We make moulded plastics and sewn orthopaedic supports, and clinics already use our table-top air pump.
They now ask for a pneumatic hand rehabilitation glove to exercise a right hand after a stroke.

1. Volume is 20,000 gloves a year.
2. The glove curls and straightens all five digits under power. Fingers turn 80, 90 and 70 degrees at the knuckle, middle and end joints, and the thumb turns 30, 50 and 70. The speed is 45 degrees a second.
3. It curls with 0.1 kg on each fingertip, and the patient can still hold a ball or a glass.
4. It fits a medium hand. Fingers are 19 mm thick, the little finger 17 and the thumb 22. The longest finger measures 41, 22.5 and 26 mm from knuckle to tip.
5. It runs on our pump alone: air at 1.3 bar, 1.5 at the top setting, 0.8 bar of vacuum, 5 L/min for the whole hand. Air parts hold 2 bar.
6. It plugs into the pump's socket, 7 mm in bore and 10 deep. The latch needs a groove 1.6 mm wide and 5.4 in diameter, centred 7.5 mm from the nose. The pump stands up to 1 m away.
7. A carer can take any digit out of the exercise at the glove, without tools. A control that is turned by hand survives 0.5 N m.
8. The glove weighs at most 200 g without its supply line.
9. No single hard part on the back of the hand is larger than 80 x 55 mm or stands more than 25 mm above the cloth.
10. A 5 N push on the largest of them puts no more than 4 kPa on the skin.
11. Factory cost is at most 25 euros, without the pump.
12. We cannot run thermoplastic elastomer in thin hollow parts, and our sewing line cannot pass hard parts under the needle.

**Design reasoning**

**What a knuckle has to lift**

The hardest case is the middle or ring finger held straight out with 0.1 kg on its tip. From knuckle to tip is 41 + 22.5 + 26 = 90 mm, so the knuckle needs 0.98 N x 0.09 m = 0.088 N m. If the outer joints are curled by 45 degrees each, the tip is only 71 mm away and the need falls to 0.07 N m. The middle joint carries the load on 48.5 mm and needs about 0.05 N m. The first knuckles will therefore set the actuator.

The glove gets no skeleton. The wearer's bones are the links and the wearer's joints are the bearings, which keeps the mass down and the palm free. What remains is something on the back of each digit that lengthens under pressure and shortens under vacuum. A bellows does both.

**Keeping a soft column over a joint**

The simplest layout is one long bellows per digit. On the middle finger it would span 72 mm. A bellows under pressure buckles sideways, and the pressure at which it does so falls with the square of its free length. Against a longest span of 27 mm, the single piece would give way at about one seventh of the pressure. I use three bellows per digit, one over each joint, between four rigid holders fixed to the cloth.

The bellows are 15 mm outside and 9 mm over the roots, with a 0.5 mm wall. The mean diameter at mid-wall is 11.5 mm, or 104 mm2. That pushes 13.5 N at 1.3 bar, 15.6 N at 1.5 bar, and pulls 8.3 N under vacuum. The axis lies 9 mm above the holder's foot, which clears the folds from a single layer of cloth by 1.2 mm and puts the push 20.2 mm above a finger joint. The ideal torque is 13.5 N x 20.2 mm = 0.27 N m.

Much of that is lost. Against a joint blocked at 45 degrees the bellows bows outward, and I estimate 0.138 N m from the long one. The cloth takes about 0.03, and the knuckle axes are skewed so that spread fingers close side by side. That leaves 0.10 to 0.12 N m at the first joints and 0.14 to 0.23 further out. A more cautious estimate for the long bellows gives 0.123 N m, which leaves the ring knuckle at 0.087. That is no margin on a straight finger, whose own 25 g ask for another 0.01 N m. The knuckle bellows must give more, by the bend described below, and these torques must be measured on first samples.

The material has to be soft. Over the outer finger joints the bellows rests at 31 mm, in a 55 degree bend, and must shut to 12.5 mm when the finger is straight. At 0.22 N/mm that takes 4 N of the 8.3 N available. Low-density polyethylene, about eight times stiffer, would ask for 32 N and never open the hand. Thermoplastic elastomer is ruled out by the brief, so I blow mould soft PVC of 90 Shore A. Nine folds shut to 10.8 mm, inside the 10.9 to 13.5 mm that a straight digit leaves at these joints. The thumb has only 0.1 mm to spare, so its full straightening is to be tested.

One curved mould serves nine of the fifteen bellows. Blown to the 55 degree bend, they put no bending load on a half-closed hand. The price is a harder mould: a straight tube of hot plastic gets pinched on the inner side of the bend unless suction draws it in. Wall, burst and cycle life need early tests. Two straight sizes and one shallow one cover the other six joints.

**Hard parts on soft cloth**

Each holder is an ABS frame, 13 mm wide and 16.6 high, open on both sides. At these numbers it is injection moulded, parted across the middle, with two side cores that make the window. The bellows' necks sit in its end eyes, each backed by an ABS nipple or, at the fingertip, a plug. The bond on the nipple is 76 mm2, so 15.6 N puts 0.2 MPa on it. The open sides let a fork hold a link nipple while the next neck goes on, and let adhesive in afterwards.

A tip holder is pushed from one side only: 15.6 N at 9 mm height, over a foot that pivots 5.6 mm from its centre, pulls with 25 N. Glue on foam would peel, so a stud comes through the cloth from inside and is solvent-welded into the foot. The stud also lets me sew the whole glove first and add the hard parts last, as the sewing line requires.

The cloth is 2 mm neoprene, die cut flat and rolled round the digits. A sleeve on each middle link has two whole tabs across the joints, and these carry the bellows' pull. The palm side is slit so that the joints can close. The body is one wrapped cut with loop pile outside, so hook straps can be set where the hand needs them. The two finger straps run free across the palm, which a stiff hand can enter more easily than a closed glove.

**Shutting off one finger**

Five solenoid valves at 3 to 4 euros each would take 15 to 20 of the 25 euros and bring wires onto the glove. I fit five quarter-turn hand valves instead. Their wings sweep 24 mm, so a row of five inside one case needs 120 mm against the 80 allowed. Two rows would fill 72 x 48 mm and leave no room for tube ends. The valves therefore ride on the tubes a little behind each digit's first holder, and the box holds only a passive distributor with six barbs.

Each valve has an acetal body, a polypropylene plug and a greased silicone sleeve. Stops under the hub take a forced turn before it reaches the stem. A plain two-way valve would trap its digit's air when shut. But a carer may well shut it because a curled finger hurts, and then the pump couldn't let that air out. The plug and its sleeve therefore have a third port, and the body a 1.2 mm vent hole in its side. The quarter turn that shuts off the supply opens the digit to the room through them, and a curled finger goes soft in less than a second.

The vent has to lie on the left, looking towards the fingertip with the wings on top. A valve fitted back to front would bleed the supply and hold the digit's air. So would one whose plug went into the body half a turn round, which its two like stops allow. Each valve is therefore leak-tested on the glove both open and shut, and again after a replacement.

Branch tubes are bought silicone, 8 x 4 mm. The supply hose is 6 x 4 polyurethane, because silicone with a 1 mm wall would flatten in a bend under vacuum. Ribs in the box squeeze each tube wall by a quarter on its barb, so a pull does not draw it off. The hose plug is acetal, with an O-ring squeezed 20 % in the pump's socket.

The box is screwed to an anchor plate that lies level with the lining, under a glued neoprene pad of 36 x 52 mm. Spread evenly, 5 N on it makes 2.9 kPa.

**Order of work**

The glove is sewn. The five chains are bonded from knuckle to tip and leak-tested, then glued and pinned on with a horn inside each digit. Link tubes and valves follow. The distributor is welded, fitted with its tubes and closed in the box, which is screwed on before the pad is glued. Valves and link tubes pull off for replacement. The branch tubes and the hose are clamped in the box, which does not come off so easily: the screws that hold it are under the pad, which must be peeled away, and those that close it are under the box.

**Against the list**

- Volume: not shown. A year takes 300,000 bellows, 180,000 of them from the curved mould; cavities, cycle times and bonding hours have to be worked out.
- Range: missed at the finger knuckles by my estimate. The folds stiffen as they draw out, and a free knuckle reaches about 70 of its 80 degrees. The bellows over the finger knuckles must also be blown to a bend, so that they rest nearer the middle of their stroke. The bend has to be worked out, then tested for the full 80 degrees and for the payload, and it takes two more curved moulds. The other joints are to be tested.
- Speed: just missed by my estimate when the whole hand moves at once. Full travel of all digits sweeps 41 mL, or 94 mL of free air at 1.3 bar. From vacuum to pressure the hose adds 32 mL, and the closed folds, nipples, tubes and distributor about 55. The pump gives 83 mL/s at best, or 166 mL in the two seconds that 90 degrees may take, so the hand needs about 2.2 seconds. A hose of 2.5 mm bore, with barbs to match, would save 19 mL, which is barely enough and then to be tested. One or two digits have ample air: two fingers, with the hose and all tubes, take about 105 of 166 mL.
- Payload: missed at the ring and middle knuckles by the cautious estimate, until their bellows are blown to a bend; then to be tested. Only cloth lies in the palm, so a ball can be held; a glass is still to be tried.
- Fit: met for this one hand size, with digits 19, 17 and 22 mm thick and the longest finger's links as given. On the little finger the shared tip holder sticks out about 2.6 mm past the cloth, and needs a shorter plate.
- Pump: pressures met, with air only and no wire; 5 L/min falls just short for the whole hand at once, as under speed.
- 2 bar: to be tested on the bellows. The distributor's cover sees about 9 MPa, where ABS yields near 40.
- Socket: met, with a 6.9 mm plug and the latch groove as given. The hose is about 1.2 m long.
- Digit shut-off: met, by hand at each digit, and a shut valve empties its digit. The valve's tightness, open and shut, is to be tested. So is the 0.5 N m; it puts about 20 MPa on the stops.
- Mass: about 150 g estimated, to be weighed.
- Hard parts: met on the back of the hand. The box is about 71 x 48 x 19 mm, and the finger valves reach up to about 23 mm above the cloth. The thumb's valve, beside the thumb, stands nearly 30 mm off it. That is over the 25 mm: it must sit lower, unless the buyer exempts the thumb, which is still to be asked.
- Skin pressure: 2.9 kPa on average; how evenly it spreads is to be tested.
- Cost: not costed; parts and labour have to be added up against the 25 euros before release. Hand valves, one ABS grade for twelve pieces and one mould for nine bellows serve it.

The model that follows still has straight bellows over the finger knuckles. They hold up its release, as they leave the fingers short of the travel asked for and, by the cautious estimate, of the payload.

design.py (build123d, millimetres) builds the pieces and their assembly, and ends with product, the parts list, where each made piece names the folder of its shop programs. Its other words: bodies: what moves as one, the first standing still; joins: how the copies of a body hold; joints: a tree, each at 0 in the pose drawn; holds_by: the pair that keeps a setting, or hand, or load; loose: taken away before the rest moves; stops: copies that meet at the end of a range; order: each copy with the way it comes from, and how far; show: about six seconds of the product at work; stands: false if it is held, hung or bolted down; along: threaded on before the wire is fixed; tube: a soft hose that may be pinched shut; prop: only held or worked on; flexes: a piece that bends as the hinge; slings: cloth or cord fast to two bodies; in_place: wound, tied or threaded where it sits; yearly: how many are made in a year; spec: the ratings, loads, sizes and flows of such a product; drives: what moves each axis; tools: tool points with their payload. Part 1 of 2:

FILE: design.py
"""Pneumatic hand rehabilitation glove for the right hand, worn, grasping a spiked ball.

x runs across the hand to the little finger, y to the fingertips, z out of the distributor box.
Three bellows lie on each digit. Pressure lengthens them and curls it, vacuum straightens it.
"""
import math
from functools import cache

from build123d import *


DRAFT = 1
PLAY = 0.2                    # between mouldings, twice their tolerance
CLOTH = 2                     # neoprene faced with jersey or loop pile
LAP = 0.3                     # how far a seam or a glued foot is drawn into the cloth

# Holders: frames that are open on both sides
HOLDER_W, HOLDER_TOP, HOLDER_FOOT, HOLDER_WALL, HOLDER_R, HOLDER_DRAFT = 13, 7.6, 9, 1.5, 1.6, 0.6
BASE_L, MIDDLE_L, TIP_L = 14, 10, 12
HOLDER_EDGE, PARTING_W, PARTING_H = 0.4, 0.3, 0.1      # the blend at its ends, and the seam across its middle
TIP_PLATE = 5                 # reaches over the fingernail
FOOT_BOSS_H = 4.4
STUD_D, STUD_DEPTH, STUD_GRIP, STUD_HOLE = 2.8, 3.4, 1, 3      # how far it goes into the foot, the cloth as squeezed
STUD_HEAD, STUD_HEAD_T = 9, 1

# Bellows: room between the holders on a straight middle finger, bend in the grasp, folds
BELLOWS = {"Long bellows": (27, 0, 11), "Short bellows": (20, 0, 9), "Shallow bellows": (13, 15, 8), "Bent bellows": (12.5, 55, 9)}
# A fold is two cones, and shuts until its crests meet at 2 x RIB_R: nine folds at 10.8 mm.
# A straight digit leaves them 10.9 to 13.5 mm, and a joint bent by 90 degrees draws them out to 43 mm.
BELLOWS_D, RIB_R = 15, 0.6
ROOT_D, BELLOWS_WALL = 9, 0.5             # nine folds take 0.22 N/mm at rest, and stiffen to 1 N/mm as they are drawn out
CREST_R, CREST_WALL = 0.3, 0.6            # the bent bellows' wide-open crests are blunter inside
NECK_D, NECK_L, BOND_LINE = 8, 3.5, 0.05  # a plain neck, bonded over its whole length: 76 mm2 for 16 N at 1.5 bar
EYE_D, SPIGOT_D = NECK_D + PLAY, NECK_D - 2 * (BELLOWS_WALL + BOND_LINE)      # they leave 0.65 for the neck's wall of 0.5
TIP_D, CONE_L = 5.8, 1                    # a spigot backs the neck in the eye, and its lead-in stands out of the holder

# Nipples, barbs and tubes
TUBE_D, HOSE_D, TUBE_BORE = 8, 6, 4
BARB_D, BARB_STEM, BARB_L, BARB_BORE = 4.9, 4.4, 5, 2.2          # for tube of 4 mm bore
NIPPLE_BORE, BEAD, GROOVE, GROOVE_D = 4.2, 1, 1, 6.4             # a nipple's beads are as wide as the neck; a fork holds it by the groove between
LINK_R = 3 * TUBE_D                       # the one bend of a link tube

# Hand valves
BARREL_D, BARREL_H = 10.4, 12
BARREL_BORE, STEM_D, STEM_DRAFT, WAIST_H, PLUG_CORE = 7, 5.4, 0.6, 7.4, 3
SEAL_D, SEAL_H, KEY_D, KEY_H = 7.4, 5.8, 3.4, 0.4       # squeezed by 20 %, the seal fills 85 % of the waist
VENT_D, VENT_KEY_D = 1.2, 2.4 # the way out for a shut-off digit's air, and the collar round its port in the plug
WING_SPAN, WING_W, WING_H, HUB_H = 24, 4, 4.5, 6
STOP_H, STOP_ARC, VALVE_TURN, CAP_T, CAP_PIN = 2.1, 45, 90, 1.2, 1.3
SHEAR, DIRECTOR = 0.3, 0.4    # ultrasonic welds: a shear joint's interference on the diameter, an energy director's height

# Distributor box
BACK_Z = 84                   # the glove's back, on which the box stands
BOX_H, BOX_SPLIT, BOX_WALL, BOX_DRAFT, BOX_BEVEL, FLOOR_R = 19, 9.5, 2, 1.5, 1.4, 0.5
BOX_CORNERS = [(31, -22.5, 3), (36.5, -1, 30), (32, 21, 6)]      # x, y, radius on the right half
BOX_PEAK, BOX_PEAK_R = 25.5, 45
LABEL_INSET, LABEL_T, RIM_W = 3.2, 0.5, 1.2      # the label lies inside a rounded rim, which steps up from the lid's bevel
FRONT_PORTS, LOOP_PORT, HOSE_PORT = (-19.5, -6.5, 6.5, 19.5), -21, 21
LIP_H, POST_X, POST_D, BOSS_D, ANCHOR_Y, ANCHOR_BOSS_H = 1.2, 28.6, 7, 4.8, 14, 9
CRADLE_X, RIB_T, CLAMP_Y, CLAMP_L = 13, 1.2, 7.3, 53
SQUEEZE = 0.25                # of a tube's wall in its clamp
CHAMBER_L, CHAMBER_W, CHAMBER_H, CHAMBER_R, CHAMBER_WALL, COVER_T = 49.6, 12, 8, 2, 1.4, 1.2
SCREW_D, SCREW_L, SCREW_HEAD, SCREW_HEAD_H, PILOT, CLEAR, SEAT = 2.2, 9.5, 4.2, 1.8, 1.7, 2.4, 3.5
ANCHOR_W, ANCHOR_RIM, ANCHOR_RIM_T = 7.2, 3.4, 1                 # the plate's middle, which fills a slot in the cloth, and its rim
HEAD_SUNK, ANCHOR_SEAT = 0.4, 1.2         # its screws' heads behind its face, and the plastic that they bear on
PAD_W, PAD_L, PAD_R = 36, 52, 12
SOCKET_D, SOCKET_PLAY, PLUG_L, GRIP_D, GRIP_L, LATCH_D, LATCH_W, LATCH_AT = 7, 0.1, 10, 8.6, 7, 5.4, 1.6, 7.5
ORING_BORE, ORING_CORD, ORING_AT, GLAND_D, GLAND_W = 4.5, 1.5, 3, 4.6, 2      # squeezed by 20 % in the socket, by 17 % when pulled aside; 74 % full
FERRULE_BORE, FERRULE_T = 5.9, 0.3        # as crimped

# The wearer's digits are the links, and their joints the bearings
SIZES = {"finger": (9.5, 26), "little": (8.5, 19), "thumb": (11, 29)}      # radius inside the cloth; from the last joint to the tip
KNUCKLE_AHEAD = 2                         # the first joint, ahead of the base holder
DIGITS = {  # base holder; its heading, pitch and roll; the three bellows
    "index": ((-32.5, 68.5, 83.5), (18, 0, -35), ("Short bellows", "Bent bellows", "Bent bellows")),
    "middle": ((-3, 78.5, 90), (8, -2, -19), ("Long bellows", "Bent bellows", "Bent bellows")),
    "ring": ((22.5, 81, 88.5), (-11, 0, -1), ("Long bellows", "Bent bellows", "Bent bellows")),
    "little": ((49.5, 79, 81.5), (-10, -10, 1), ("Short bellows", "Bent bellows", "Bent bellows")),
    "thumb": ((-61, 6.5, 56.5), (16, -20, -82), ("Short bellows", "Shallow bellows", "Bent bellows")),
}
FINGERS = ("index", "middle", "ring", "little")
JOINTS, THUMB_JOINTS = ("knuckle", "middle joint", "end joint"), ("base", "knuckle", "end joint")
FINGER_SWING, THUMB_SWING = (80, 90, 70), (30, 50, 70)
KNUCKLE_BENT = 10                         # of the first joints in the grasp
KNUCKLE_SKEW = {  # roll and heading of the first axis against its digit: spread fingers close side by side
    "index": (12, -22), "middle": (6, -10), "ring": (5, 17), "little": (-4, 15), "thumb": (15, -20)}
FLAPS = {  # left and right side of a finger back: how far round the digit it hugs; the flap beyond, at the rear and at the front
    "index": ((44, 29, 9), (110, 1, 1)), "middle": ((60, 1, 1), (80, 1, 1)), "ring": ((75, 1, 6), (52, 5, 1)),
    "little": ((44, 5, 1), (85, 5, 5)), "thumb": ((85, 6, 6), (50, 22, 10))}
SLEEVE_HUG, TIP_HUG, SLIT_OPEN = 176, 150, 12      # how far the cloth goes round the outer links, and the slit between them
NOSE = 1.3                                # a pocket rolls up round the fingertip with this many of its radii
SPINE_W, SHOULDER_R = 10, 3               # a sleeve is flat on top, and runs on at each end as a tab
TAB_L, SEWN_LAP = 7, 1                    # how far a tab laps the next cut, and how far two layers sink into each other as they are stitched
LINKS = {  # from the base holder back to the valve: the tube's bend, the side that it bends to, the straight beyond; the valve's roll
    "index": (14, 38, 5, 18), "middle": (11, -55, 10, 20), "ring": (6, -37, 14, 9), "little": (24, -75, 5, 8), "thumb": (26, -43, 5, -16)}

# The body is one flat cut, wrapped round the hand
SEAM_BEHIND, SEAM_LAP = 1, 6              # its front edge behind the thumb's second holder; the lap of all five backs under it
THUMB_FLARE = 2                           # the body rises from the thumb's base holder to lie over that lap
OUTER_SEAM = Plane((10, 69, BACK_Z), z_dir=(0.04, 1, -0.1))      # that edge at the ring and little finger
CUFF = Plane((0, -32, BACK_Z), z_dir=(-0.2, 1, -0.2))
PALM_EDGE = Plane((0, 8, 31), z_dir=(0.02, 0.3, -1))
PALM_SIDE = Plane((0, 0, 31), z_dir=(0.08, -0.02, -1))
SLIT_X, SLIT_W = -2, 4                    # where its two ends meet under the wrist
WEB_FACING, RIDGE_FACING = (-0.48, 0.03, 0.88), (0.16, 0, 0.99)
HEEL = Plane((25.5, -30, 0), z_dir=(1, -0.34, 0))
BODY_BENDS = (20, 11, 21, 15, 12, 20)     # radii, from the back round by the little finger
BINDING_W, BINDING_T = 7, 4.8
HOOK_T, THREAD_D = 1, 0.7
STRAP_LIFT = CLOTH + HOOK_T - 2 * LAP     # from the body's lining to the underside of a strap that is hooked on
STRAPS = {  # the side of the body that it hooks on; where, heading; width; start, corners (along, up, radius) and end; patch width, length, start
    "thumb": (5, (-47, 30), 22, 28, [(0, 0), (35.5, 0, 5), (32.5, -35)], (14, 14, 5)),
    "index": (0, (-13.5, 54), 3.5, 14.5, [(0, 8.5), (57, -10, 5), (51, -29, 8), (-61, -61)], (9, 21, 4)),
    "ring": (1, (30.5, 61), -16.5, 11, [(0, 0), (12, 0, 6), (25, 14, 14), (46, 2, 7), (43, -28, 8), (-68, -58)], (7, 26, 2))}
INDEX_LEAN, LEAN_R = 22, 6                # the index strap's end leans with the body's first bend, and rolls level beyond its patch
TONGUE_MARGIN = 1                         # under each strap the body runs on as a tongue, so that pile lies under all of the patch and round it
# The two finger straps are sewn to the body at the wrist, and nowhere else. They run free across the palm and up between the fingers,
# and are pulled tight and hooked on the tongues, which ties the body's front edge down
WAIST_W, WAIST_L, WAIST_TAPER, WAIST_UNDER = 6, 6, 9, 30      # where they pass, and on under the knuckles
# The wrist flap goes on round the edge of the hand, so it can be let out by 45 mm with all of its hooks on the pile
WRIST_W, WRIST_BEHIND, WRIST_ROOT, WRIST_TOP, WRIST_MARGIN, WRIST_HOOKS = 26, 10, -32, 66, 3, 37      # width; from the cuff; x of its root; z of its end; round the patch; z where that starts
GUSSET = [(0.5, -7, 1), (-1, 3.5, 0.5), (-17.5, -4.5, 1), (-21, 4, 2), (-2.5, 12, 15), (12, 16, 15), (32, 8, 18), (42, -3, 3), (23, -9, 15)]      # on the thumb's side, from its knuckle; radii
GUSSET_LEAN = 12
ZIGZAG_W, ZIGZAG_STEP = 2.4, 1.8

BALL_AT, BALL_R, SPIKE_R, SPIKE_D, SPIKES = (-43.5, 108, 38), 17, 26.5, 5.4, 84


# ---------------------------------------------------------------- places

def aim(at, turns):
    """A place whose y points along a heading and pitch, rolled about that line."""
    heading, pitch, roll = turns
    return Pos(at) * Rot(0, 0, heading) * Rot(pitch, 0, 0) * Rot(0, roll, 0)


def bend_of(digit, k):
    return BELLOWS[DIGITS[digit][2][k]][1]


def half_tan(angle):
    return math.tan(math.radians(angle / 2))


def size_of(digit):
    return digit if digit in SIZES else "finger"


def radius_of(digit):
    return SIZES[size_of(digit)][0]


def lever(digit):
    """From a joint up to the bellows' axis."""
    return radius_of(digit) + CLOTH - LAP + HOLDER_FOOT


@cache
def skeleton(digit):
    """The four holders of a digit, and its three joints as the link beyond each sees it."""
    at, turns, kinds = DIGITS[digit]
    lengths = (BASE_L, MIDDLE_L, MIDDLE_L, TIP_L)
    holders, joints = [aim(at, turns)], []
    for k, kind in enumerate(kinds):
        gap, bend, _ = BELLOWS[kind]
        gap += 2 * (lever("middle") - lever(digit)) * half_tan(bend)
        ahead = gap / 2 if bend else KNUCKLE_AHEAD
        joints.append(holders[k] * Pos(0, lengths[k] / 2 + ahead, -lever(digit)) * Rot(-bend, 0, 0))
        holders.append(joints[k] * Pos(0, gap - ahead + lengths[k + 1] / 2, lever(digit)))
    return holders, joints


def holder_at(digit, k):
    return skeleton(digit)[0][k]


def joint_at(digit, k):
    return skeleton(digit)[1][k]


def bone_length(digit, k):
    return (joint_at(digit, k + 1).position - joint_at(digit, k).position).length if k < 2 else SIZES[size_of(digit)][1]


def bellows_at(digit, k):
    return holder_at(digit, k) * Pos(0, (MIDDLE_L if k else BASE_L) / 2, 0)


def across(place, y=0):
    """The plane square to a place's y."""
    return Plane(place * Pos(0, y, 0) * Rot(-90, 0, 0))


def inlet_at(digit):
    """Where the link tube ends on the inlet nipple."""
    return holder_at(digit, 0) * Pos(0, BARB_ROOT, 0)


def stud_at(digit, k):
    """Under the head of the stud that pins a holder to the cloth."""
    return holder_at(digit, k) * Pos(0, 0, -HOLDER_FOOT - STUD_GRIP) * Rot(180, 0, 0)


def valve_at(digit):
    """A valve stands where its link tube carries it."""
    bend, side, straight, roll = LINKS[digit]
    beyond = holder_at(digit, 0) * Pos(0, -BASE_L / 2, 0) * Rot(0, side, 0) * Pos(0, 0, LINK_R) * Rot(-bend, 0, 0) * Pos(0, 0, -LINK_R)
    return beyond * Rot(0, roll - side, 0) * Pos(0, -straight - BARREL_D / 2, 0)


BARB_ROOT = HOLDER_WALL + BARB_L - BASE_L / 2      # the inlet barb lies in the base holder's window
BOX = Pos(0, 0, BACK_Z)
PORTS = BOX * Pos(0, 0, BOX_SPLIT)
SEAM = across(holder_at("thumb", 1), -MIDDLE_L / 2 - SEAM_BEHIND)
GUSSET_AT = joint_at("thumb", 1) * Rot(0, -GUSSET_LEAN, 0) * Plane.YZ.offset(radius_of("thumb") + CLOTH - LAP).location
PLUG_AT = aim((18, -96, GRIP_D / 2), (-30, 0, 0))


# ---------------------------------------------------------------- bellows chains

def holder_window(length):
    """The two side cores that meet in a holder."""
    with BuildPart() as window:
        with BuildSketch(Plane.YZ.offset(-HOLDER_W / 2 - 1)):
            with Locations((0, (HOLDER_TOP - HOLDER_FOOT) / 2)):
                RectangleRounded(length - 2 * HOLDER_WALL + 0.2, HOLDER_TOP + HOLDER_FOOT - 2 * HOLDER_WALL + 0.2, 0.8)
        extrude(amount=HOLDER_W / 2 + 1, taper=HOLDER_DRAFT)
        mirror(about=Plane.YZ)
    return window.part


def holder_frame(length):
    """Parted across its middle. Its foot is glued to the cloth, and a stud from inside the glove keeps it from peeling off"""
    with BuildPart() as frame:
        with BuildSketch(Plane.XZ):
            with Locations((0, (HOLDER_TOP - HOLDER_FOOT) / 2)):
                RectangleRounded(HOLDER_W, HOLDER_TOP + HOLDER_FOOT, HOLDER_R)
        extrude(amount=length / 2, both=True, taper=HOLDER_DRAFT)
        fillet(frame.faces().filter_by(Plane.XZ).edges(), HOLDER_EDGE)
        with BuildSketch(Plane.XZ):
            with Locations((0, HOLDER_TOP + PARTING_H)):
                RectangleRounded(HOLDER_W - PARTING_H, 3 * HOLDER_R, HOLDER_R - PARTING_H, align=(Align.CENTER, Align.MAX))
        extrude(amount=PARTING_W / 2, both=True)
        add(holder_window(length), mode=Mode.SUBTRACT)
        with Locations((0, 0, FOOT_BOSS_H - HOLDER_FOOT)):
            Cylinder(BOSS_D / 2, FOOT_BOSS_H - 1, align=(Align.CENTER, Align.CENTER, Align.MAX))
        with Locations(Plane.XY.offset(-HOLDER_FOOT).reverse()):
            CounterSinkHole((STUD_D + BOND_LINE) / 2, STUD_D / 2 + 0.3, STUD_DEPTH + PLAY, 90)
        Cylinder(EYE_D / 2, length, rotation=(90, 0, 0), mode=Mode.SUBTRACT)
        mouths = [e for e in frame.edges().filter_by(GeomType.CIRCLE) if abs(e.radius - EYE_D / 2) < 0.01 and abs(e.arc_center.Y) > length / 2 - 0.01]
        chamfer(mouths, 0.3)
    return frame.part


def make_base_holder():
    return holder_frame(BASE_L)


def make_middle_holder():
    return holder_frame(MIDDLE_L)


def make_tip_holder():
    with BuildPart() as holder:
        add(holder_frame(TIP_L))
        with BuildSketch(Plane.XY.offset(-HOLDER_FOOT + HOLDER_EDGE + 0.2)):
            with Locations((0, TIP_L / 2 - 0.2)):
                Ellipse(HOLDER_W / 2 - HOLDER_R - 0.2, TIP_PLATE)
            split(bisect_by=Plane.XZ.offset(-TIP_L / 2 + 0.5), keep=Keep.BOTTOM)
        extrude(amount=HOLDER_WALL - 0.1)
    return holder.part


def make_holder_stud():
    """Pushed through the cloth into the holder's socket by a press with a stop, and solvent-welded: 30 mm2, or 90 N, for the 25 N of a holder that tips.
    Its wide, smooth head sinks into the foam, level with the lining"""
    with BuildPart() as stud:
        Cylinder(STUD_HEAD / 2, STUD_HEAD_T, align=(Align.CENTER, Align.CENTER, Align.MIN))
        fillet(stud.edges().filter_by(GeomType.CIRCLE), 0.4)
        Cylinder(STUD_D / 2, STUD_GRIP + STUD_DEPTH, align=(Align.CENTER, Align.CENTER, Align.MAX))
        chamfer(stud.edges().sort_by(Axis.Z)[0], 0.3)
        fillet(stud.faces().filter_by(Plane.XY).sort_by(Axis.Z)[1].inner_wires()[0].edges(), 0.3)
    return stud.part


def along_bellows(kind, share):
    """The place on a bellows' axis at a share of its length, from the holder where it starts."""
    gap, bend, _ = BELLOWS[kind]
    if not bend:
        return Pos(0, gap * share, 0)
    radius = lever("middle") + gap / 2 / half_tan(bend)
    return Pos(0, 0, -radius) * Rot(-bend * share, 0, 0) * Pos(0, 0, radius)


def neck_places(kind):
    """Where the two necks leave the folds, with y pointing outward."""
    return Rot(0, 0, 180), along_bellows(kind, 1)


def neck(inset):
    """From the last fold outward."""
    r = NECK_D / 2 - inset
    return turned([(0, -inset), (r, -inset), (r, NECK_L + inset), (0, NECK_L + inset)])


def disc(radius, half, rim):
    """A slice across y, whose edge is rounded outward or inward to the radius of its rim."""
    with BuildPart() as piece:
        with BuildSketch():
            with BuildLine():
                sides = Polyline((radius, -half), (0, -half), (0, half), (radius, half))
                ThreePointArc(sides @ 1, (rim, 0), sides @ 0)
            make_face()
        revolve(axis=Axis.Y)
    return piece.part


def bellows_form(kind, inset):
    """Round crests and roots, with a cone from each to the next: the outside, or the room so far inside it."""
    folds = BELLOWS[kind][2]
    tip, land, top, bottom = RIB_R - inset, RIB_R - BELLOWS_WALL + inset, BELLOWS_D / 2 - inset, ROOT_D / 2 - inset
    if inset and kind == "Bent bellows":
        tip, top = CREST_R, BELLOWS_D / 2 - CREST_WALL
    crests, roots = ([along_bellows(kind, n / folds / 2) for n in range(first, 2 * folds, 2)] for first in (1, 2))
    depth, step = top - bottom - tip - land, crests[0].position.length
    lean = math.atan2(step, depth) - math.asin((tip + land) / math.hypot(step, depth))      # of a cone that is tangent to both
    crest_r, crest_y = top - tip * (1 - math.sin(lean)), tip * math.cos(lean)
    root_r, root_y = bottom + land * (1 - math.sin(lean)), land * math.cos(lean)
    rings = [(across(Pos(), inset), NECK_D / 2)]
    for n in range(folds):
        rings += [(across(crests[n], y), crest_r) for y in (-crest_y, crest_y)] + [(across(root, y), root_r) for root in roots[n:n + 1] for y in (-root_y, root_y)]
    rings.append((across(along_bellows(kind, 1), -inset), NECK_D / 2))
    circles = [Wire.make_circle(r, plane) for plane, r in rings]
    cones = [Solid.make_loft(pair, ruled=True) for pair in zip(circles[::2], circles[1::2])]
    crest, root, end = disc(crest_r, crest_y, top), disc(root_r, root_y, bottom), neck(inset)
    with BuildPart() as form:
        add([*cones, *[at * crest for at in crests], *[at * root for at in roots], *[at * end for at in neck_places(kind)]])
    return form.part


def make_bellows(kind):
    """Used as blown: pressure draws it out from there, and vacuum shuts it. Those over the outer joints rest near the middle of their stroke."""
    outside, room = bellows_form(kind, 0), bellows_form(kind, BELLOWS_WALL)
    with BuildPart() as bellows:
        add(outside)
        add(room, mode=Mode.SUBTRACT)
        if kind == "Shallow bellows":      # so nearly straight that the mould's two faces trim its necks
            for at in neck_places(kind):
                split(bisect_by=across(at * Pos(0, NECK_L, -NECK_D / 2) * Rot(BELLOWS[kind][1] / 2, 0, 0), -BOND_LINE), keep=Keep.BOTTOM)
    return bellows.part


def turned(outline):
    """A round piece about y from its half section (radius, y)."""
    with BuildPart() as piece:
        with BuildSketch():
            Polygon(*outline, align=None)
        revolve(axis=Axis.Y)
    return piece.part


def barb(root, way=1):
    """The outside of a barb, from its root to its tip."""
    return [(BARB_STEM / 2, root), (BARB_STEM / 2, root + way * BARB_L / 2), (BARB_D / 2, root + way * BARB_L / 2), (TUBE_BORE / 2, root + way * BARB_L)]


def spigot(root, way=1):
    """The outside of the end on which a bellows' neck is bonded, from the shoulder that stops it."""
    return [(SPIGOT_D / 2, root), (SPIGOT_D / 2, root + way * NECK_L), (TIP_D / 2, root + way * (NECK_L + CONE_L))]


def spigot_root(holder_length):
    return holder_length / 2 - NECK_L


def beaded(start, end):
    """The shank that lies in a holder's window. It passes the eyes, and its ends stop the necks and the tube."""
    outline = [(NECK_D / 2, start)]
    for n in reversed(range(int((end - start - BEAD) / (BEAD + GROOVE)))):
        y = end - (n + 1) * (BEAD + GROOVE)
        outline += [(NECK_D / 2, y), (GROOVE_D / 2, y), (GROOVE_D / 2, y + GROOVE), (NECK_D / 2, y + GROOVE)]
    return outline + [(NECK_D / 2, end)]


def make_link_nipple():
    root, end, r = spigot_root(MIDDLE_L), MIDDLE_L / 2 + CONE_L, NIPPLE_BORE / 2
    return turned([(r, 0), (r + 0.1, -end), *spigot(-root, -1)[::-1], *beaded(-root, root), *spigot(root), (r + 0.1, end)])


def make_inlet_nipple():
    root, r = spigot_root(BASE_L), NIPPLE_BORE / 2
    return turned([(BARB_BORE / 2, BARB_ROOT - BARB_L), *barb(BARB_ROOT, -1)[::-1], *beaded(BARB_ROOT, root), *spigot(root),
                   (r + 0.1, BASE_L / 2 + CONE_L), (r - 0.1, BARB_ROOT + 2), (BARB_BORE / 2 + 0.1, BARB_ROOT + 1)])


def make_end_plug():
    """Its shut end fills the tip holder's outer eye"""
    back, root, r = -TIP_L / 2, spigot_root(TIP_L), NIPPLE_BORE / 2
    return turned([(0, back), *beaded(back, root), *spigot(root), (r + 0.1, CONE_L - back), (r - 0.1, back + HOLDER_WALL), (0, back + HOLDER_WALL)])


# ---------------------------------------------------------------- hand valves

def sector(middle, arc, radius):
    with BuildSketch() as fan:
        with BuildLine():
            rim = CenterArc((0, 0), radius, middle - arc / 2, arc)
            Polyline(rim @ 0, (0, 0), rim @ 1)
        make_face()
    return fan.sketch


def drafted(d, height):
    """A bore or stem of this diameter at its middle, widest at the top. Both lean alike, so the seal is squeezed evenly."""
    lean = height / 2 * math.tan(math.radians(STEM_DRAFT))
    with BuildPart() as cone:
        Cone(d / 2 - lean, d / 2 + lean, height)
    return cone.part


def side_core(d, way):
    """A round core from the valve's axis out to its right (1) or left (-1) side."""
    with BuildPart() as core:
        with Locations((way * BARREL_D / 2, 0, 0)):
            Cylinder(d / 2, BARREL_D, rotation=(0, 90, 0))
    return core.part


def make_valve_body():
    """The notches that make it a quarter-turn valve lie under the hub. The hole in its left side vents a digit that is shut off"""
    with BuildPart() as body:
        with BuildSketch():
            Circle(BARREL_D / 2)
        extrude(amount=BARREL_H / 2, both=True, taper=DRAFT / 2)
        root = BARREL_D / 2
        add(turned([(0, -root - BARB_L), *barb(-root, -1)[::-1], *barb(root), (0, root + BARB_L)]))
        add(drafted(BARREL_BORE, BARREL_H), mode=Mode.SUBTRACT)
        chamfer(body.faces().sort_by(Axis.Z)[0].inner_wires()[0].edges(), 0.3)
        add(turned([(0, -root - BARB_L), (BARB_BORE / 2 + 0.08, -root - BARB_L), (BARB_BORE / 2, 0), (BARB_BORE / 2 + 0.08, root + BARB_L), (0, root + BARB_L)]), mode=Mode.SUBTRACT)
        with BuildSketch(Plane.XY.offset(BARREL_H / 2)):      # two notches, whose ends stop the plug
            with PolarLocations(0, 2):
                add(sector(VALVE_TURN / 2, VALVE_TURN + STOP_ARC, BARREL_D))
        extrude(amount=-STOP_H, mode=Mode.SUBTRACT)
        add(side_core(VENT_D, -1), mode=Mode.SUBTRACT)
    return body.part


def plug_core():
    """The hollow of the plug, from the end of its stem up into the hub"""
    with BuildPart() as core:
        with BuildSketch(Plane.XY.offset(-WAIST_H / 2)):
            Circle(PLUG_CORE / 2)
        extrude(amount=WAIST_H / 2 + BARREL_H / 2 + HUB_H - 1.6, taper=STEM_DRAFT)
    return core.part


def make_valve_plug():
    """Open with the wings along the tube. A quarter turn brings its small third port to the digit's side, and one of the others to the vent.
    Collars round the ports key the seal to it."""
    under = BARREL_H / 2 + PLAY
    top = under + HUB_H
    with BuildPart() as collars:
        Cylinder(KEY_D / 2, BARREL_D, rotation=(90, 0, 0))
        add(side_core(VENT_KEY_D, 1))
        Cylinder(STEM_D / 2 + KEY_H, WAIST_H, mode=Mode.INTERSECT)
    with BuildPart() as plug:
        for z, lean in ((top - WING_H, 0), (top, 0.2)):
            with BuildSketch(Plane.XY.offset(z)) as wings:
                Circle(BARREL_D / 2 - lean)
                SlotOverall(WING_SPAN - 2 * lean, WING_W - 2 * lean, rotation=90)
                fillet([v for v in wings.vertices() if abs(v.Y) > 1 and abs(v.Y) < BARREL_D / 2], 3 + lean)
        loft(ruled=True)
        fillet(plug.edges().group_by(Axis.Z)[-1], 0.8)
        with BuildSketch(Plane.XY.offset(under)):
            Circle(BARREL_D / 2 - 0.1)
        extrude(amount=HUB_H - WING_H, taper=-DRAFT)
        with BuildSketch(Plane.XY.offset(under)):
            Circle(BARREL_BORE / 2 - PLAY / 2)
        extrude(amount=WAIST_H / 2 - under, taper=DRAFT)
        add([drafted(STEM_D, WAIST_H), collars.part])
        with BuildSketch(Plane.XY.offset(under)):
            with PolarLocations(0, 2):
                add(sector(0, STOP_ARC, BARREL_D / 2 - 0.15))
        extrude(amount=-STOP_H)
        Cylinder(BARB_BORE / 2, BARREL_D, rotation=(90, 0, 0), mode=Mode.SUBTRACT)
        add(side_core(VENT_D, 1), mode=Mode.SUBTRACT)
        add(plug_core(), mode=Mode.SUBTRACT)
    return plug.part


def make_valve_seal():
    """Greased outside. It seals the body's two ports and its vent all round, and its friction of about 0.05 N m keeps the setting"""
    with BuildPart() as seal:
        Cylinder(SEAL_D / 2, SEAL_H)
        chamfer(seal.edges().filter_by(GeomType.CIRCLE), 0.3)
        add(drafted(STEM_D, SEAL_H), mode=Mode.SUBTRACT)
        Cylinder(KEY_D / 2, BARREL_D, rotation=(90, 0, 0), mode=Mode.SUBTRACT)
        add(side_core(VENT_KEY_D, 1), mode=Mode.SUBTRACT)
    return seal.part


def make_valve_cap():
    """Shuts the hollow and keeps the plug in the barrel. Its pin is an airtight shear joint, welded in until the shoulder seats, so the end play stays"""
    journal = BARREL_H / 2 + PLAY - WAIST_H / 2
    with BuildPart() as cap:
        Cylinder(BARREL_D / 2 - 0.1, CAP_T, align=(Align.CENTER, Align.CENTER, Align.MAX))
        fillet(cap.edges().sort_by(Axis.Z)[0], 0.5)
        Cylinder(BARREL_BORE / 2 - PLAY, journal, align=(Align.CENTER, Align.CENTER, Align.MIN))
        Cylinder((PLUG_CORE + SHEAR) / 2, journal + CAP_PIN, align=(Align.CENTER, Align.CENTER, Align.MIN))
        chamfer(cap.edges().sort_by(Axis.Z)[-1], 0.3)
        with BuildSketch(Plane.XY.offset(-CAP_T)):
            Circle(PLUG_CORE / 2)
        extrude(amount=journal, taper=2 * DRAFT, mode=Mode.SUBTRACT)
    return cap.part


# ---------------------------------------------------------------- tubes

def tube(start, end, straight, leads, corners=(), d=TUBE_D):
    """A length of tube about its start. It runs straight at both ends, and rounds the corners between as widely as it can."""
    home = start.inverse()
    end = home * end
    points = [Vector(), Vector(0, straight[0] + leads[0], 0), *[(home * Pos(p)).position for p in corners], (end * Pos(0, -straight[1] - leads[1], 0)).position, end.position]
    legs = [b - a for a, b in zip(points, points[1:])]
    room = [leads[0], *[leg.length * 0.48 for leg in legs[1:-1]], leads[1]]
    radii = [min(room[k], room[k + 1]) / half_tan(legs[k].get_angle(legs[k + 1])) for k in range(len(legs) - 1)]
    with BuildPart() as piece:
        with BuildLine():
            FilletPolyline(points, radius=radii)
        with BuildSketch(Plane.XZ):
            Circle(d / 2)
            Circle(TUBE_BORE / 2, mode=Mode.SUBTRACT)
        sweep()
    return piece.part


def port_at(x, way):
    """The root of a barb of the distributor, facing the fingers (1) or the wrist (-1)."""
    return PORTS * Pos(x, way * CHAMBER_W / 2, 0) * Rot(0, 0, 90 - 90 * way)


def valve_end(digit, way):
    return valve_at(digit) * Pos(0, way * BARREL_D / 2, 0)


FRONT_LEAD, REAR_LEAD = BOX_PEAK - CHAMBER_W / 2 - 4, -BOX_CORNERS[0][1] - CHAMBER_W / 2
LOOP_WAY = [(-24, -49, 91), (-41, -64, 82), (-57, -55, 68)]
HOSE_WAY = [(27, -42, 80), (38, -47, 52), (35, -62, 10)]


def make_finger_tube(digit):
    start, end = port_at(FRONT_PORTS[FINGERS.index(digit)], 1), valve_end(digit, -1)
    lead = ((end * Pos(0, -BARB_L, 0)).position - (start * Pos(0, FRONT_LEAD, 0)).position).length / 4
    return tube(start, end, (FRONT_LEAD, BARB_L), (lead, lead))


def make_thumb_loop():
    return tube(port_at(LOOP_PORT, -1), valve_end("thumb", -1), (REAR_LEAD, BARB_L), (8, 8), LOOP_WAY)


def make_link_tube(digit):
    """From the inlet nipple back to the valve. It is straight on both barbs, and the holder's rear eye keeps the bend off the inlet."""
    bend, side, straight, _ = LINKS[digit]
    with BuildPart() as piece:
        with BuildLine(Plane.YZ.rotated((0, side, 0))):
            inside = Line((0, 0), (-BASE_L / 2 - BARB_ROOT, 0))
            arc = CenterArc(inside @ 1 + (0, LINK_R), LINK_R, -90, -bend)
            Line(arc @ 1, arc @ 1 + (arc % 1) * straight)
        with BuildSketch(Plane.XZ):
            Circle(TUBE_D / 2)
            Circle(TUBE_BORE / 2, mode=Mode.SUBTRACT)
        sweep()
    return piece.part


def make_supply_hose():
    """About 1.2 m long; only a short run is drawn"""
    return tube(port_at(HOSE_PORT, -1), PLUG_AT * Rot(0, 0, 180), (REAR_LEAD, BARB_L), (7, 12), HOSE_WAY, HOSE_D)


def hose_plug_form(r, cuts):
    """With lands of this radius, and these grooves: diameter, width, place from the nose."""
    end = -GRIP_L - PLUG_L
    grooves = [(radius, end + at + side * width / 2) for d, width, at in cuts for radius, side in ((r, 1), (d / 2, 1), (d / 2, -1), (r, -1))]
    return turned([(BARB_BORE / 2 + 0.1, BARB_L), *barb(0)[::-1], (GRIP_D / 2, 0), (GRIP_D / 2, -1.5), (SOCKET_D / 2, -2.5), (SOCKET_D / 2, -GRIP_L + 2.5),
                   (GRIP_D / 2, -GRIP_L + 1.5), (GRIP_D / 2, -GRIP_L), (r, -GRIP_L), *grooves, (r, end + 0.6), (r - 0.6, end),
                   (BARB_BORE / 2 + 0.1, end), (BARB_BORE / 2, (end + BARB_L) / 2)])


def make_hose_plug():
    """For the 7 mm socket of the pump unit, whose thumb latch drops into the groove behind the O-ring"""
    return hose_plug_form((SOCKET_D - SOCKET_PLAY) / 2, [(LATCH_D, LATCH_W, LATCH_AT), (GLAND_D, GLAND_W, ORING_AT)])


def make_hose_ferrule():
    """Crimped over the hose on the plug's barb: it squeezes the wall by a quarter behind the ridge"""
    inside = [(FERRULE_BORE / 2, 0), (FERRULE_BORE / 2, BARB_L / 2 - 0.8), ((FERRULE_BORE + BARB_D - BARB_STEM) / 2, BARB_L / 2), ((FERRULE_BORE + BARB_D - BARB_STEM) / 2, BARB_L)]
    return turned([*[(r + FERRULE_T, y) for r, y in inside], *inside[::-1]])


def make_o_ring():
    with BuildPart() as ring:
        Torus((ORING_BORE + ORING_CORD) / 2, ORING_CORD / 2)
    return ring.part


# ---------------------------------------------------------------- distributor box

def rounded(corners):
    """A polygon from its corners: x, y, radius."""
    with BuildSketch() as outline:
        Polygon(*[c[:2] for c in corners], align=None)
        for x, y, radius in corners:
            fillet(outline.vertices().sort_by_distance((x, y, 0))[0], radius)
    return outline.sketch


@cache
def box_outline(inset=0.0):
    with BuildSketch() as outline:
        add(rounded([*BOX_CORNERS, (0, BOX_PEAK, BOX_PEAK_R), *[(-x, y, r) for x, y, r in BOX_CORNERS[::-1]]]))
        if inset:
            offset(amount=-inset, kind=Kind.INTERSECTION)
    return outline.sketch


def box_ports():
    """Each port of the box: x, the face it is in, and its diameter."""
    return [*[(x, 1, TUBE_D) for x in FRONT_PORTS], (LOOP_PORT, -1, TUBE_D), (HOSE_PORT, -1, HOSE_D)]


def port_holes(reach=BOX_PEAK + 5):
    with BuildPart() as holes:
        for x, way, d in box_ports():
            with BuildSketch(Plane.XZ.offset(-way * (BOX_PEAK - 9))):
                with Locations((x, BOX_SPLIT)):
                    Circle(d / 2 + 0.2)
            extrude(amount=-way * (reach - BOX_PEAK + 9))
    return holes.part


def clamp_holes():
    """The ribs of base and lid squeeze each tube on the stem of its barb, so that no pull draws it off"""
    with BuildPart() as holes:
        for x, way, d in box_ports():
            with Locations((x, way * CLAMP_Y, BOX_SPLIT)):
                Cylinder((BARB_STEM + (d - TUBE_BORE) * (1 - SQUEEZE)) / 2, 2 * RIB_T, rotation=(90, 0, 0))
    return holes.part


POSTS = [(-POST_X, 0), (POST_X, 0)]
ANCHORS = [(0, -ANCHOR_Y), (0, ANCHOR_Y)]
SPLIT = Plane.XY.offset(BOX_SPLIT)
ANCHOR_AT = BOX * Pos(0, 0, -CLOTH)       # level with the lining
CUP_H = HEAD_SUNK + SCREW_HEAD_H + ANCHOR_SEAT


def make_box_base():
    with BuildPart() as base:
        with BuildSketch(SPLIT):
            add(box_outline())
        extrude(amount=-BOX_SPLIT, taper=BOX_DRAFT)
        fillet(base.edges().group_by(Axis.Z)[0], 1.4)
        with BuildSketch(SPLIT):
            add(box_outline(BOX_WALL))
        extrude(amount=BOX_WALL - BOX_SPLIT, taper=BOX_DRAFT, mode=Mode.SUBTRACT)
        fillet(base.edges().filter_by_position(Axis.Z, BOX_WALL - 0.01, BOX_WALL + 0.01), FLOOR_R)
        with BuildSketch(SPLIT):                              # the rebate for the lid's lip
            add(box_outline((BOX_WALL - PLAY) / 2))
        extrude(amount=-LIP_H - PLAY, mode=Mode.SUBTRACT)
        with BuildSketch(Plane.XY.offset(BOX_WALL)):
            with Locations(*POSTS):
                Circle(POST_D / 2)
        extrude(amount=BOX_SPLIT - BOX_WALL, taper=DRAFT)
        with BuildSketch(Plane.XY.offset(BOX_WALL)):          # over the sockets for the anchor plate's cups
            with Locations(*ANCHORS):
                Circle(ANCHOR_W / 2 + RIB_T)
        extrude(amount=CUP_H - CLOTH, taper=DRAFT)
        with BuildSketch(Plane.XY.offset(BOX_WALL)):
            with Locations(*ANCHORS):
                Circle(BOSS_D / 2)
        extrude(amount=ANCHOR_BOSS_H - BOX_WALL, taper=DRAFT)
        with BuildSketch(Plane.XY.offset(BOX_WALL)):
            with GridLocations(0, 2 * CLAMP_Y, 1, 2):
                Rectangle(CLAMP_L, RIB_T)
        extrude(amount=BOX_SPLIT - BOX_WALL, taper=DRAFT / 2)
        with BuildSketch(Plane.XY.offset(BOX_WALL)):          # cradles for the distributor
            with GridLocations(2 * CRADLE_X, 0, 2, 1):
                Rectangle(RIB_T, CHAMBER_W - 4)
        extrude(amount=BOX_SPLIT - CHAMBER_H / 2 - BOX_WALL, taper=DRAFT)
        floor = base.faces().filter_by(Plane.XY).sort_by(Axis.Z)[1]
        fillet([e for root in floor.inner_wires() for e in root.edges()], FLOOR_R)
        with BuildSketch():
            with Locations(*POSTS):
                Circle(SCREW_HEAD / 2 + 0.35)
        extrude(amount=BOX_SPLIT - SEAT, taper=DRAFT, mode=Mode.SUBTRACT)
        with Locations(SPLIT), Locations(*POSTS):
            Hole(CLEAR / 2, SEAT)
        with BuildSketch():
            with Locations(*ANCHORS):
                Circle(ANCHOR_W / 2)
        extrude(amount=CUP_H - CLOTH, taper=DRAFT, mode=Mode.SUBTRACT)
        with BuildSketch():
            with Locations(*ANCHORS):
                Circle(PILOT / 2)
        extrude(amount=ANCHOR_BOSS_H, mode=Mode.SUBTRACT)
        add([port_holes(), clamp_holes()], mode=Mode.SUBTRACT)
    return base.part


def make_box_lid():
    top = BOX_H - LABEL_T
    ceiling = top - BOX_WALL
    with BuildPart() as lid:
        with BuildSketch(SPLIT):
            add(box_outline())
        extrude(amount=top - BOX_SPLIT, taper=BOX_DRAFT)
        chamfer(lid.edges().group_by(Axis.Z)[-1], BOX_BEVEL)
        fillet(lid.edges().filter_by(Plane.XY).group_by(Axis.Z)[1], BOX_BEVEL / 2)
        with BuildSketch(Plane.XY.offset(top)):
            add(box_outline(LABEL_INSET - RIM_W))
            add(box_outline(LABEL_INSET), mode=Mode.SUBTRACT)
        extrude(amount=LABEL_T)
        fillet(lid.edges().group_by(Axis.Z)[-1], 0.4)
        with BuildSketch(SPLIT):                              # the lip
            add(box_outline((BOX_WALL + PLAY) / 2))
        extrude(amount=-LIP_H)
        with BuildSketch(SPLIT.offset(-LIP_H)):
            add(box_outline(BOX_WALL + 0.1))
        extrude(amount=ceiling - BOX_SPLIT + LIP_H, taper=DRAFT, mode=Mode.SUBTRACT)
        with BuildSketch(Plane.XY.offset(ceiling)):
            with Locations(*POSTS):
                Circle(BOSS_D / 2)
        extrude(amount=BOX_SPLIT - ceiling, taper=DRAFT)
        with BuildSketch(SPLIT):
            with Locations(*POSTS):
                Circle(PILOT / 2)
        extrude(amount=ceiling - BOX_SPLIT - 0.5, mode=Mode.SUBTRACT)
        with BuildSketch(Plane.XY.offset(ceiling)):
            with GridLocations(0, 2 * CLAMP_Y, 1, 2):
                Rectangle(CLAMP_L, RIB_T)
        extrude(amount=BOX_SPLIT - ceiling, taper=DRAFT / 2)
        add([port_holes(), clamp_holes()], mode=Mode.SUBTRACT)
        for x, way, d in box_ports():
            with Locations((x, way * (BOX_PEAK - 3), BOX_SPLIT)):
                Box(d + 0.4, 12, 2 * LIP_H, align=(Align.CENTER, Align.CENTER, Align.MAX), mode=Mode.SUBTRACT)
    return lid.part


def make_label():
    with BuildPart() as label:
        with BuildSketch():
            add(box_outline(LABEL_INSET + 0.3))
        extrude(amount=LABEL_T)
    return label.part


def chamber_outline(inset=0.0):
    with BuildSketch() as outline:
        RectangleRounded(CHAMBER_L - 2 * inset, CHAMBER_W - 2 * inset, max(CHAMBER_R - inset, 0.5))
    return outline.sketch


def chamber_room():
    with BuildPart() as room:
        with BuildSketch(Plane.XY.offset(CHAMBER_H / 2)):
            add(chamber_outline(CHAMBER_WALL))
        extrude(amount=CHAMBER_WALL - CHAMBER_H, taper=DRAFT)
    return room.part


def make_distributor():
    """One chamber with six barbs"""
    inner, root = CHAMBER_W / 2 - CHAMBER_WALL, CHAMBER_W / 2
    stub = turned([(0, inner), (BARB_STEM / 2, inner), *barb(root)[1:], (0, root + BARB_L)])
    bore = turned([(0, inner - 0.5), (BARB_BORE / 2 - 0.07, inner - 0.5), (BARB_BORE / 2, root + BARB_L), (0, root + BARB_L)])
    ports = [Pos(x, 0, 0) * Rot(0, 0, 90 - 90 * way) for x, way, _ in box_ports()]
    with BuildPart() as chamber:
        with BuildSketch():
            add(chamber_outline())
        extrude(amount=CHAMBER_H / 2, both=True, taper=DRAFT)
        with Locations(ports):
            add(stub)
        add(chamber_room(), mode=Mode.SUBTRACT)
        with Locations(ports):
            add(bore, mode=Mode.SUBTRACT)
    return chamber.part


def make_distributor_cover():
    """Located by its tongue and welded ultrasonically. The energy director is drawn whole, sunk in the rim that it melts into"""
    with BuildPart() as cover:
        with BuildSketch():
            add(chamber_outline(0.1))
        extrude(amount=COVER_T)
        with BuildSketch():
            add(chamber_outline(CHAMBER_WALL + PLAY))
            add(chamber_outline(CHAMBER_WALL + PLAY + 1), mode=Mode.SUBTRACT)
        extrude(amount=-1)
        seam = chamber_outline(CHAMBER_WALL / 2).wire()
        with BuildSketch(Plane(seam @ 0, x_dir=(0, 0, -1), z_dir=seam % 0)):
            Polygon((0, -DIRECTOR), (DIRECTOR, 0), (0, DIRECTOR), align=None)
        sweep(path=seam)
    return cover.part


def anchor_outline(out=0.0):
    with BuildSketch() as outline:
        SlotCenterToCenter(2 * ANCHOR_Y, ANCHOR_W + 2 * out, rotation=90)
    return outline.sketch


def make_anchor_plate():
    """Sunk level with the lining: its middle fills a slot in the cloth, and its rim squeezes the foam against the box.
    The screws' heads lie in two cups that reach up into the box's floor"""
    with BuildPart() as plate:
        with BuildSketch(Plane.XY.offset(ANCHOR_RIM_T)):
            add(anchor_outline(ANCHOR_RIM))
        extrude(amount=-ANCHOR_RIM_T)
        fillet(plate.edges().group_by(Axis.Z)[0], ANCHOR_RIM_T / 2)
        with BuildSketch():
            add(anchor_outline())
        extrude(amount=CLOTH - PLAY)
        with Locations(*ANCHORS):
            Cylinder((ANCHOR_W - PLAY) / 2, CUP_H, align=(Align.CENTER, Align.CENTER, Align.MIN))
        chamfer(plate.edges().group_by(Axis.Z)[-1], 0.3)
        with Locations(Plane.XY.reverse()), GridLocations(0, 2 * ANCHOR_Y, 1, 2):
            CounterBoreHole(CLEAR / 2, SCREW_HEAD / 2 + 0.15, HEAD_SUNK + SCREW_HEAD_H)
    return plate.part


def make_screw():
    with BuildPart() as screw:
        Cylinder(SCREW_HEAD / 2, SCREW_HEAD_H, align=(Align.CENTER, Align.CENTER, Align.MIN))
        fillet(screw.edges().sort_by(Axis.Z)[-1], 0.7)
        Cylinder(SCREW_D / 2, SCREW_L, align=(Align.CENTER, Align.CENTER, Align.MAX))
        chamfer(screw.edges().sort_by(Axis.Z)[0], 0.8)
        with Locations((0, 0, SCREW_HEAD_H)):
            Box(2.2, 0.5, 1.6, mode=Mode.SUBTRACT)
            Box(0.5, 2.2, 1.6, mode=Mode.SUBTRACT)
    return screw.part


# ---------------------------------------------------------------- cloth
# Each cut piece is a skin of flats and rolls on its inner side, thickened outward.

def trimmed(faces, *planes):
    """What lies of these faces on the side that each plane faces away from."""
    for plane in planes:
        faces = (Shell(faces) - Solid.make_cylinder(400, 400, plane)).faces()
    return Shell(faces)


def cloth(skin, thickness=CLOTH):
    with BuildPart() as piece:
        add(Solid.thicken(skin, thickness))
    return piece.part


def rolled(path):
    """A line of flats and rolls: its start, its corners (x, y, radius) and its end."""
    points = [Vector(corner[:2]) for corner in path]
    with BuildLine() as run:
        at = points[0]
        for corner, beyond, (_, _, radius) in zip(points[1:], points[2:], path[1:-1]):
            ahead = (corner - at).normalized()
            turn = ahead.get_signed_angle(beyond - corner, Vector(0, 0, 1))
            flat = Line(at, corner - ahead * radius * half_tan(abs(turn)))
            at = JernArc(flat @ 1, flat % 1, radius, turn) @ 1
        Line(at, points[-1])
    return Wire(run.edges())


def ribbon(path, width):
    """A strip that follows such a line, as seen along x."""
    return Shell.extrude(Plane.YZ.offset(-width / 2) * rolled(path), (width, 0, 0))


def saddle(digit, left, right, start, end):
    """A strip that lies over a digit along y, from start to end."""
    with BuildLine(Plane.XZ.offset(-start)) as section:
        CenterArc((0, 0), radius_of(digit), 90 - right[0], left[0] + right[0])
    arc, run = section.edge(), Vector(0, end - start, 0)
    faces = [Face.extrude(arc, run)]
    for (_, *flap), share, way in ((right, 0, -1), (left, 1, 1)):
        if flap:
            root, out = arc @ share, (arc % share) * way
            faces.append(Face(Wire.make_polygon([root, root + out * flap[0], root + run + out * flap[1], root + run][::way])))
    return faces


def mitre(y, bend, way):
    """The seam across a joint that lies at y, at the far (1) or near (-1) end of a link."""
    return across(Pos(0, y, 0) * Rot(90 - 90 * way - way * bend / 2, 0, 0), LAP / 2)


def seam_at(digit):
    return OUTER_SEAM if digit in ("ring", "little") else SEAM


def stud_hole(digit, k):
    return stud_at(digit, k) * Pos(0, 0, -CLOTH) * Solid.make_cylinder(STUD_HOLE / 2, 2 * CLOTH)


def punched(skin, digit, k, *holders):
    """The skin of a link, with the holes for the studs of these holders."""
    return Shell((skin - [joint_at(digit, k).inverse() * stud_hole(digit, n) for n in holders]).faces())


def neighbours(digit):
    return [d for d in FINGERS if digit in FINGERS and abs(FINGERS.index(d) - FINGERS.index(digit)) == 1]


def valley(digit, other):
    """Half way between two fingers, facing the other. Their backs meet on it."""
    near, far = ([(joint_at(d, 0) * Pos(0, y, 0)).position for d in (digit, other)] for y in (-15, 0))
    middle = (near[0] + near[1]) / 2
    along, over = ((far[0] + far[1]) / 2 - middle).normalized(), near[1] - near[0]
    return Plane(middle, z_dir=over - along * over.dot(along)).offset(-CLOTH / 2 - LAP)


def finger_back_skin(digit):
    """From under the body's front edge to the middle joint."""
    home, length = joint_at(digit, 0).inverse(), bone_length(digit, 0)
    seam = seam_at(digit).offset(-SEAM_LAP).reverse()
    edges = [Plane(home * edge.location) for edge in (seam, *[valley(digit, d) for d in neighbours(digit)])]
    skin = trimmed(saddle(digit, *FLAPS[digit], 5 if digit == "thumb" else -40, length + 15), *edges, mitre(length, bend_of(digit, 1), 1))
    return punched(skin, digit, 0, 0, 1)


def make_finger_back(digit):
    return cloth(finger_back_skin(digit))


def slit(y, bend, way):
    """A link's end, cut back on the palm side so that the joint can close."""
    return [mitre(y, bend + more, way) for more in (0, 2 * SLIT_OPEN)]


def tab(digit, k):
    """Where a sleeve's top turns over joint k, and where it ends on the next cut: how far beyond the joint, and how high."""
    r, bend = radius_of(digit), bend_of(digit, k)
    edge = r * half_tan(bend)
    end = Vector(TAB_L - edge, r + CLOTH - SEWN_LAP).rotate(Axis.Z, -bend)
    return edge + (CLOTH - SEWN_LAP) / math.sin(math.radians(bend)), end.X, end.Y

def sleeve_side(digit):
    """From the edge of a sleeve's flat top, over a shoulder and round to the palm side."""
    r = radius_of(digit)
    turn = 2 * math.degrees(math.atan(SPINE_W / 2 / (r - SHOULDER_R)))
    with BuildLine() as side:
        shoulder = CenterArc((-SPINE_W / 2, r - SHOULDER_R), SHOULDER_R, 90, turn)
        hug = CenterArc((0, 0), r, 90 + turn, SLEEVE_HUG - turn)
        Line(shoulder @ 1, hug @ 0)
    return side.edges()


def sleeve_skin(digit):
    """Round the middle link. Its two tabs cross the joints whole, and are stitched in two rows on the finger back and the tip back:
    70 mm2 and a dozen stitches each, for the bellows' 16 N. The edges beside them stay open, so that the joints can fold"""
    r, length = radius_of(digit), bone_length(digit, 1)
    (rear, rear_end, rear_z), (front, front_end, front_z) = tab(digit, 1), tab(digit, 2)
    top = ribbon([(-rear_end, rear_z), (-rear, r, SHOULDER_R), (length + front, r, SHOULDER_R), (length + front_end, front_z)], SPINE_W)
    flat = top.faces().sort_by(SortBy.AREA)[-1].bounding_box()
    left = [Face.extrude(Plane.XZ.offset(-flat.min.Y) * edge, (0, flat.size.Y, 0)) for edge in sleeve_side(digit)]
    side = trimmed(left, *slit(0, bend_of(digit, 1), -1), *slit(length, bend_of(digit, 2), 1))
    return punched(Shell([*top.faces(), *side.faces(), *side.mirror(Plane.YZ).faces()]), digit, 1, 2)


def make_sleeve(digit):
    return cloth(sleeve_skin(digit))


def nose(digit, out=0.0):
    """The room of a fingertip as seen from the side: flat under the pad, and rising in a roll to the nail."""
    r, length = SIZES[size_of(digit)]
    with BuildPart() as room:
        with BuildSketch(Plane.YZ) as side:
            with Locations((length + out, r * math.cos(math.radians(TIP_HUG)) + LAP - out)):
                Rectangle(2 * length, 3 * r, align=(Align.MAX, Align.MIN))
            fillet(side.vertices().sort_by_distance((length, -r, 0))[0], NOSE * r + out)
        extrude(amount=2 * r, both=True)
    return room.part


def tip_back_skin(digit):
    """The upper of the two flat cuts round the last link"""
    hood = Shell(saddle(digit, [TIP_HUG], [TIP_HUG], -15, bone_length(digit, 2) + 15)) & nose(digit, CLOTH)
    return punched(trimmed(hood.faces(), *slit(0, bend_of(digit, 2), -1)), digit, 2, 3)


def make_tip_back(digit):
    return cloth(tip_back_skin(digit))


def pocket_skin(digit):
    """The lower cut lies under the pad and rolls up round the tip. One seam joins it to the tip back"""
    bore = Solid.make_cylinder(radius_of(digit) + 0.05, 2 * bone_length(digit, 2), across(Pos()))
    return trimmed((nose(digit).shell() & bore).faces(), slit(0, bend_of(digit, 2), -1)[1])


def make_fingertip_pocket(digit):
    return cloth(pocket_skin(digit))


def knuckle(digit):
    """Where a finger's bone passes under the body's front edge."""
    return Axis(joint_at(digit, 0).position, across(joint_at(digit, 0)).z_dir).intersect(seam_at(digit))


def lying_on(digit, facing):
    facing = Vector(facing).normalized()
    return Plane(knuckle(digit) + facing * (radius_of(digit) + CLOTH - LAP), z_dir=facing)


def body_sides():
    """The flats of the body's inner side, from the back round by the little finger."""
    thumb = Plane(holder_at("thumb", 0) * Pos(0, 0, -HOLDER_FOOT - CLOTH + LAP) * Rot(THUMB_FLARE, 0, 0))
    return [Plane.XY.offset(BACK_Z - CLOTH), lying_on("ring", RIDGE_FACING), HEEL, PALM_SIDE, thumb, lying_on("index", WEB_FACING)]


@cache
def body_form(out=0.0, ahead=4):
    """The room inside the body, or inside a layer that lies further out."""
    sides = [side.offset(out) for side in body_sides()]
    with BuildPart() as form:
        Box(400, 400, 400)
        for plane in (*sides, CUFF.reverse().offset(4), SEAM.offset(ahead)):
            split(bisect_by=plane, keep=Keep.BOTTOM)
        for a, b, radius in zip(sides, sides[1:] + sides[:1], BODY_BENDS):
            fillet([e for e in form.edges() if all(abs(p.to_local_coords(e @ 0.5).Z) < 0.01 for p in (a, b))], radius + out)
    return form.part


def body_faces(out=0.0, ahead=4):
    return [f for f in body_form(out, ahead).faces() if abs(f.normal_at().Y) < 0.8]


def body_openings():
    with BuildPart() as openings:
        with Locations(PALM_SIDE.origin + (SLIT_X, 0, 0)):
            Box(SLIT_W, 200, 12)
        with BuildSketch(Plane(BOX)):
            add(anchor_outline(PLAY))
        extrude(amount=2 * CLOTH, both=True)
        add(stud_hole("thumb", 0))
    return openings.part


def wrap_skin(out=0.0, inside=0.0):
    """The body without its tongues."""
    edges = [plane.offset(-inside) for plane in (CUFF.reverse(), SEAM, OUTER_SEAM)]
    return Shell((trimmed(body_faces(out), *edges, PALM_EDGE) - body_openings()).faces())


def tongue_skin(name):
    """From the body's front edge to beyond a strap's patch. The ring strap rides up between two holders, and takes its tongue with it."""
    width, path, (_, length, _) = STRAPS[name][3:]
    if name == "ring":
        layer = cloth(ribbon([*path[:3], path[3][:2]], width), -STRAP_LIFT)
        faces = [strap_at(name) * -face for face in layer.faces() if ribbon(path, width).distance_to(face) > STRAP_LIFT - LAP]
    else:
        faces = body_faces(0, length + 4 * TONGUE_MARGIN)
    return trimmed((Shell(faces) & strap_at(name) * patch_outline(name, TONGUE_MARGIN)).faces(), seam_at(name).reverse())


@cache
def body_skin():
    return Shell((wrap_skin() + [tongue_skin(name) for name in STRAPS]).faces())


def make_body():
    return cloth(body_skin())


def pad_skin():
    with BuildPart() as outline:
        with BuildSketch(Plane(BOX)):
            RectangleRounded(PAD_W, PAD_L, PAD_R)
        extrude(amount=-PAD_W / 2)
    return Shell((Shell(body_faces(-CLOTH)) & outline.part).faces())


def make_lining_pad():
    """A second layer of neoprene, glued to the lining over the anchor plate and its screws: 5 N on the box make 3 kPa on the skin"""
    return cloth(pad_skin())


def make_cuff_binding():
    """Fold-over elastic round the wrist edge."""
    rim = body_form(CLOTH / 2).split(CUFF.offset(BINDING_W / 2 - CLOTH), Keep.TOP).faces().sort_by(Axis.Y)[0].outer_wire()
    with BuildPart() as binding:
        with BuildSketch(Plane(rim @ 0, x_dir=CUFF.z_dir, z_dir=rim % 0)):
            SlotOverall(BINDING_W, BINDING_T)
        sweep(path=rim)
        add([make_body(), body_openings()], mode=Mode.SUBTRACT)
    return binding.part


def make_thumb_gusset():
    """The root of the thumb strap. It runs back into the seam at the body's front edge."""
    with BuildPart() as gusset:
        add(rounded(GUSSET[::-1]))
        extrude(amount=CLOTH)
    return gusset.part


def strap_at(name):
    """The hooked end of a strap, on its underside."""
    side, (x, y), heading, *_ = STRAPS[name]
    plane = body_sides()[side].offset(STRAP_LIFT)
    way = Rot(0, 0, heading) * Pos(0, 1, 0)
    return Plane(Axis((x, y, 0), (0, 0, 1)).intersect(plane), x_dir=way.position.cross(plane.z_dir), z_dir=plane.z_dir).location


def leaning():
    """The plane on the body's last bend where the index strap ends."""
    r, (back, *_, web) = BODY_BENDS[-1], body_sides()
    bend = back.offset(-r).intersect(web.offset(-r))
    return Plane(bend.position, z_dir=back.z_dir.rotate(Axis((0, 0, 0), back.z_dir.cross(web.z_dir)), INDEX_LEAN)).offset(r + STRAP_LIFT)


def finger_strip(name):
    """A finger strap before its edges are cut. Its root turns to lie flat on the body, which it laps by 10 mm."""
    width, path, _ = STRAPS[name][3:]
    ends = [PALM_SIDE.offset(CLOTH - LAP), *([leaning()] if name == "index" else [])]
    with BuildPart() as inside:
        with BuildSketch(Plane.YZ):
            with BuildLine():
                add(rolled(path))
                Line(path[-1], path[0])
            make_face()
        extrude(amount=width / 2 + 1, both=True)
        for end in [Plane(strap_at(name).inverse() * end.location) for end in ends]:
            split(bisect_by=end, keep=Keep.BOTTOM)
            fillet(inside.faces().filter_by(end).edges().sort_by(Axis.Y)[-1], LEAN_R)
        Box(width, 400, 400, mode=Mode.INTERSECT)
    shut = inside.faces().sort_by_distance((0, path[-1][0] / 2, (path[0][1] + path[-1][1]) / 2))[0]
    return Shell([face for face in inside.faces() - inside.faces().filter_by(Plane.YZ) if not face.is_same(shut)])


@cache
def strap_skin(name):
    _, _, _, width, path, _ = STRAPS[name]
    strip = finger_strip(name) if name in FINGERS else ribbon(path, width)
    with BuildPart() as scrap:
        with BuildSketch():
            with Locations((0, -width / 2)):
                Rectangle(2 * width, 2 * width - 2)
            with Locations((0, width)):
                RectangleRounded(width + 0.01, 2 * width, 0.4 * width, mode=Mode.SUBTRACT)
        extrude(amount=width, both=True)
        if name in FINGERS:
            nose_y, nose_z, _ = max(path)
            for length, depth in ((WAIST_L, BACK_Z), (WAIST_UNDER, -BACK_Z)):
                with BuildSketch(Plane.XY.offset(nose_z - WAIST_L)):
                    Polygon((WAIST_W / 2, nose_y - length), (width / 2 + 1, nose_y - length - WAIST_TAPER), (width / 2 + 1, nose_y), (WAIST_W / 2, nose_y), align=None)
                    mirror(about=Plane.YZ)
                extrude(amount=depth, dir=(0, 0, 1))
    faces = (strip - scrap.part).faces()
    return trimmed(faces, Plane(strap_at(name).inverse() * GUSSET_AT * Pos(0, 0, CLOTH - LAP)).reverse()) if name == "thumb" else Shell(faces)
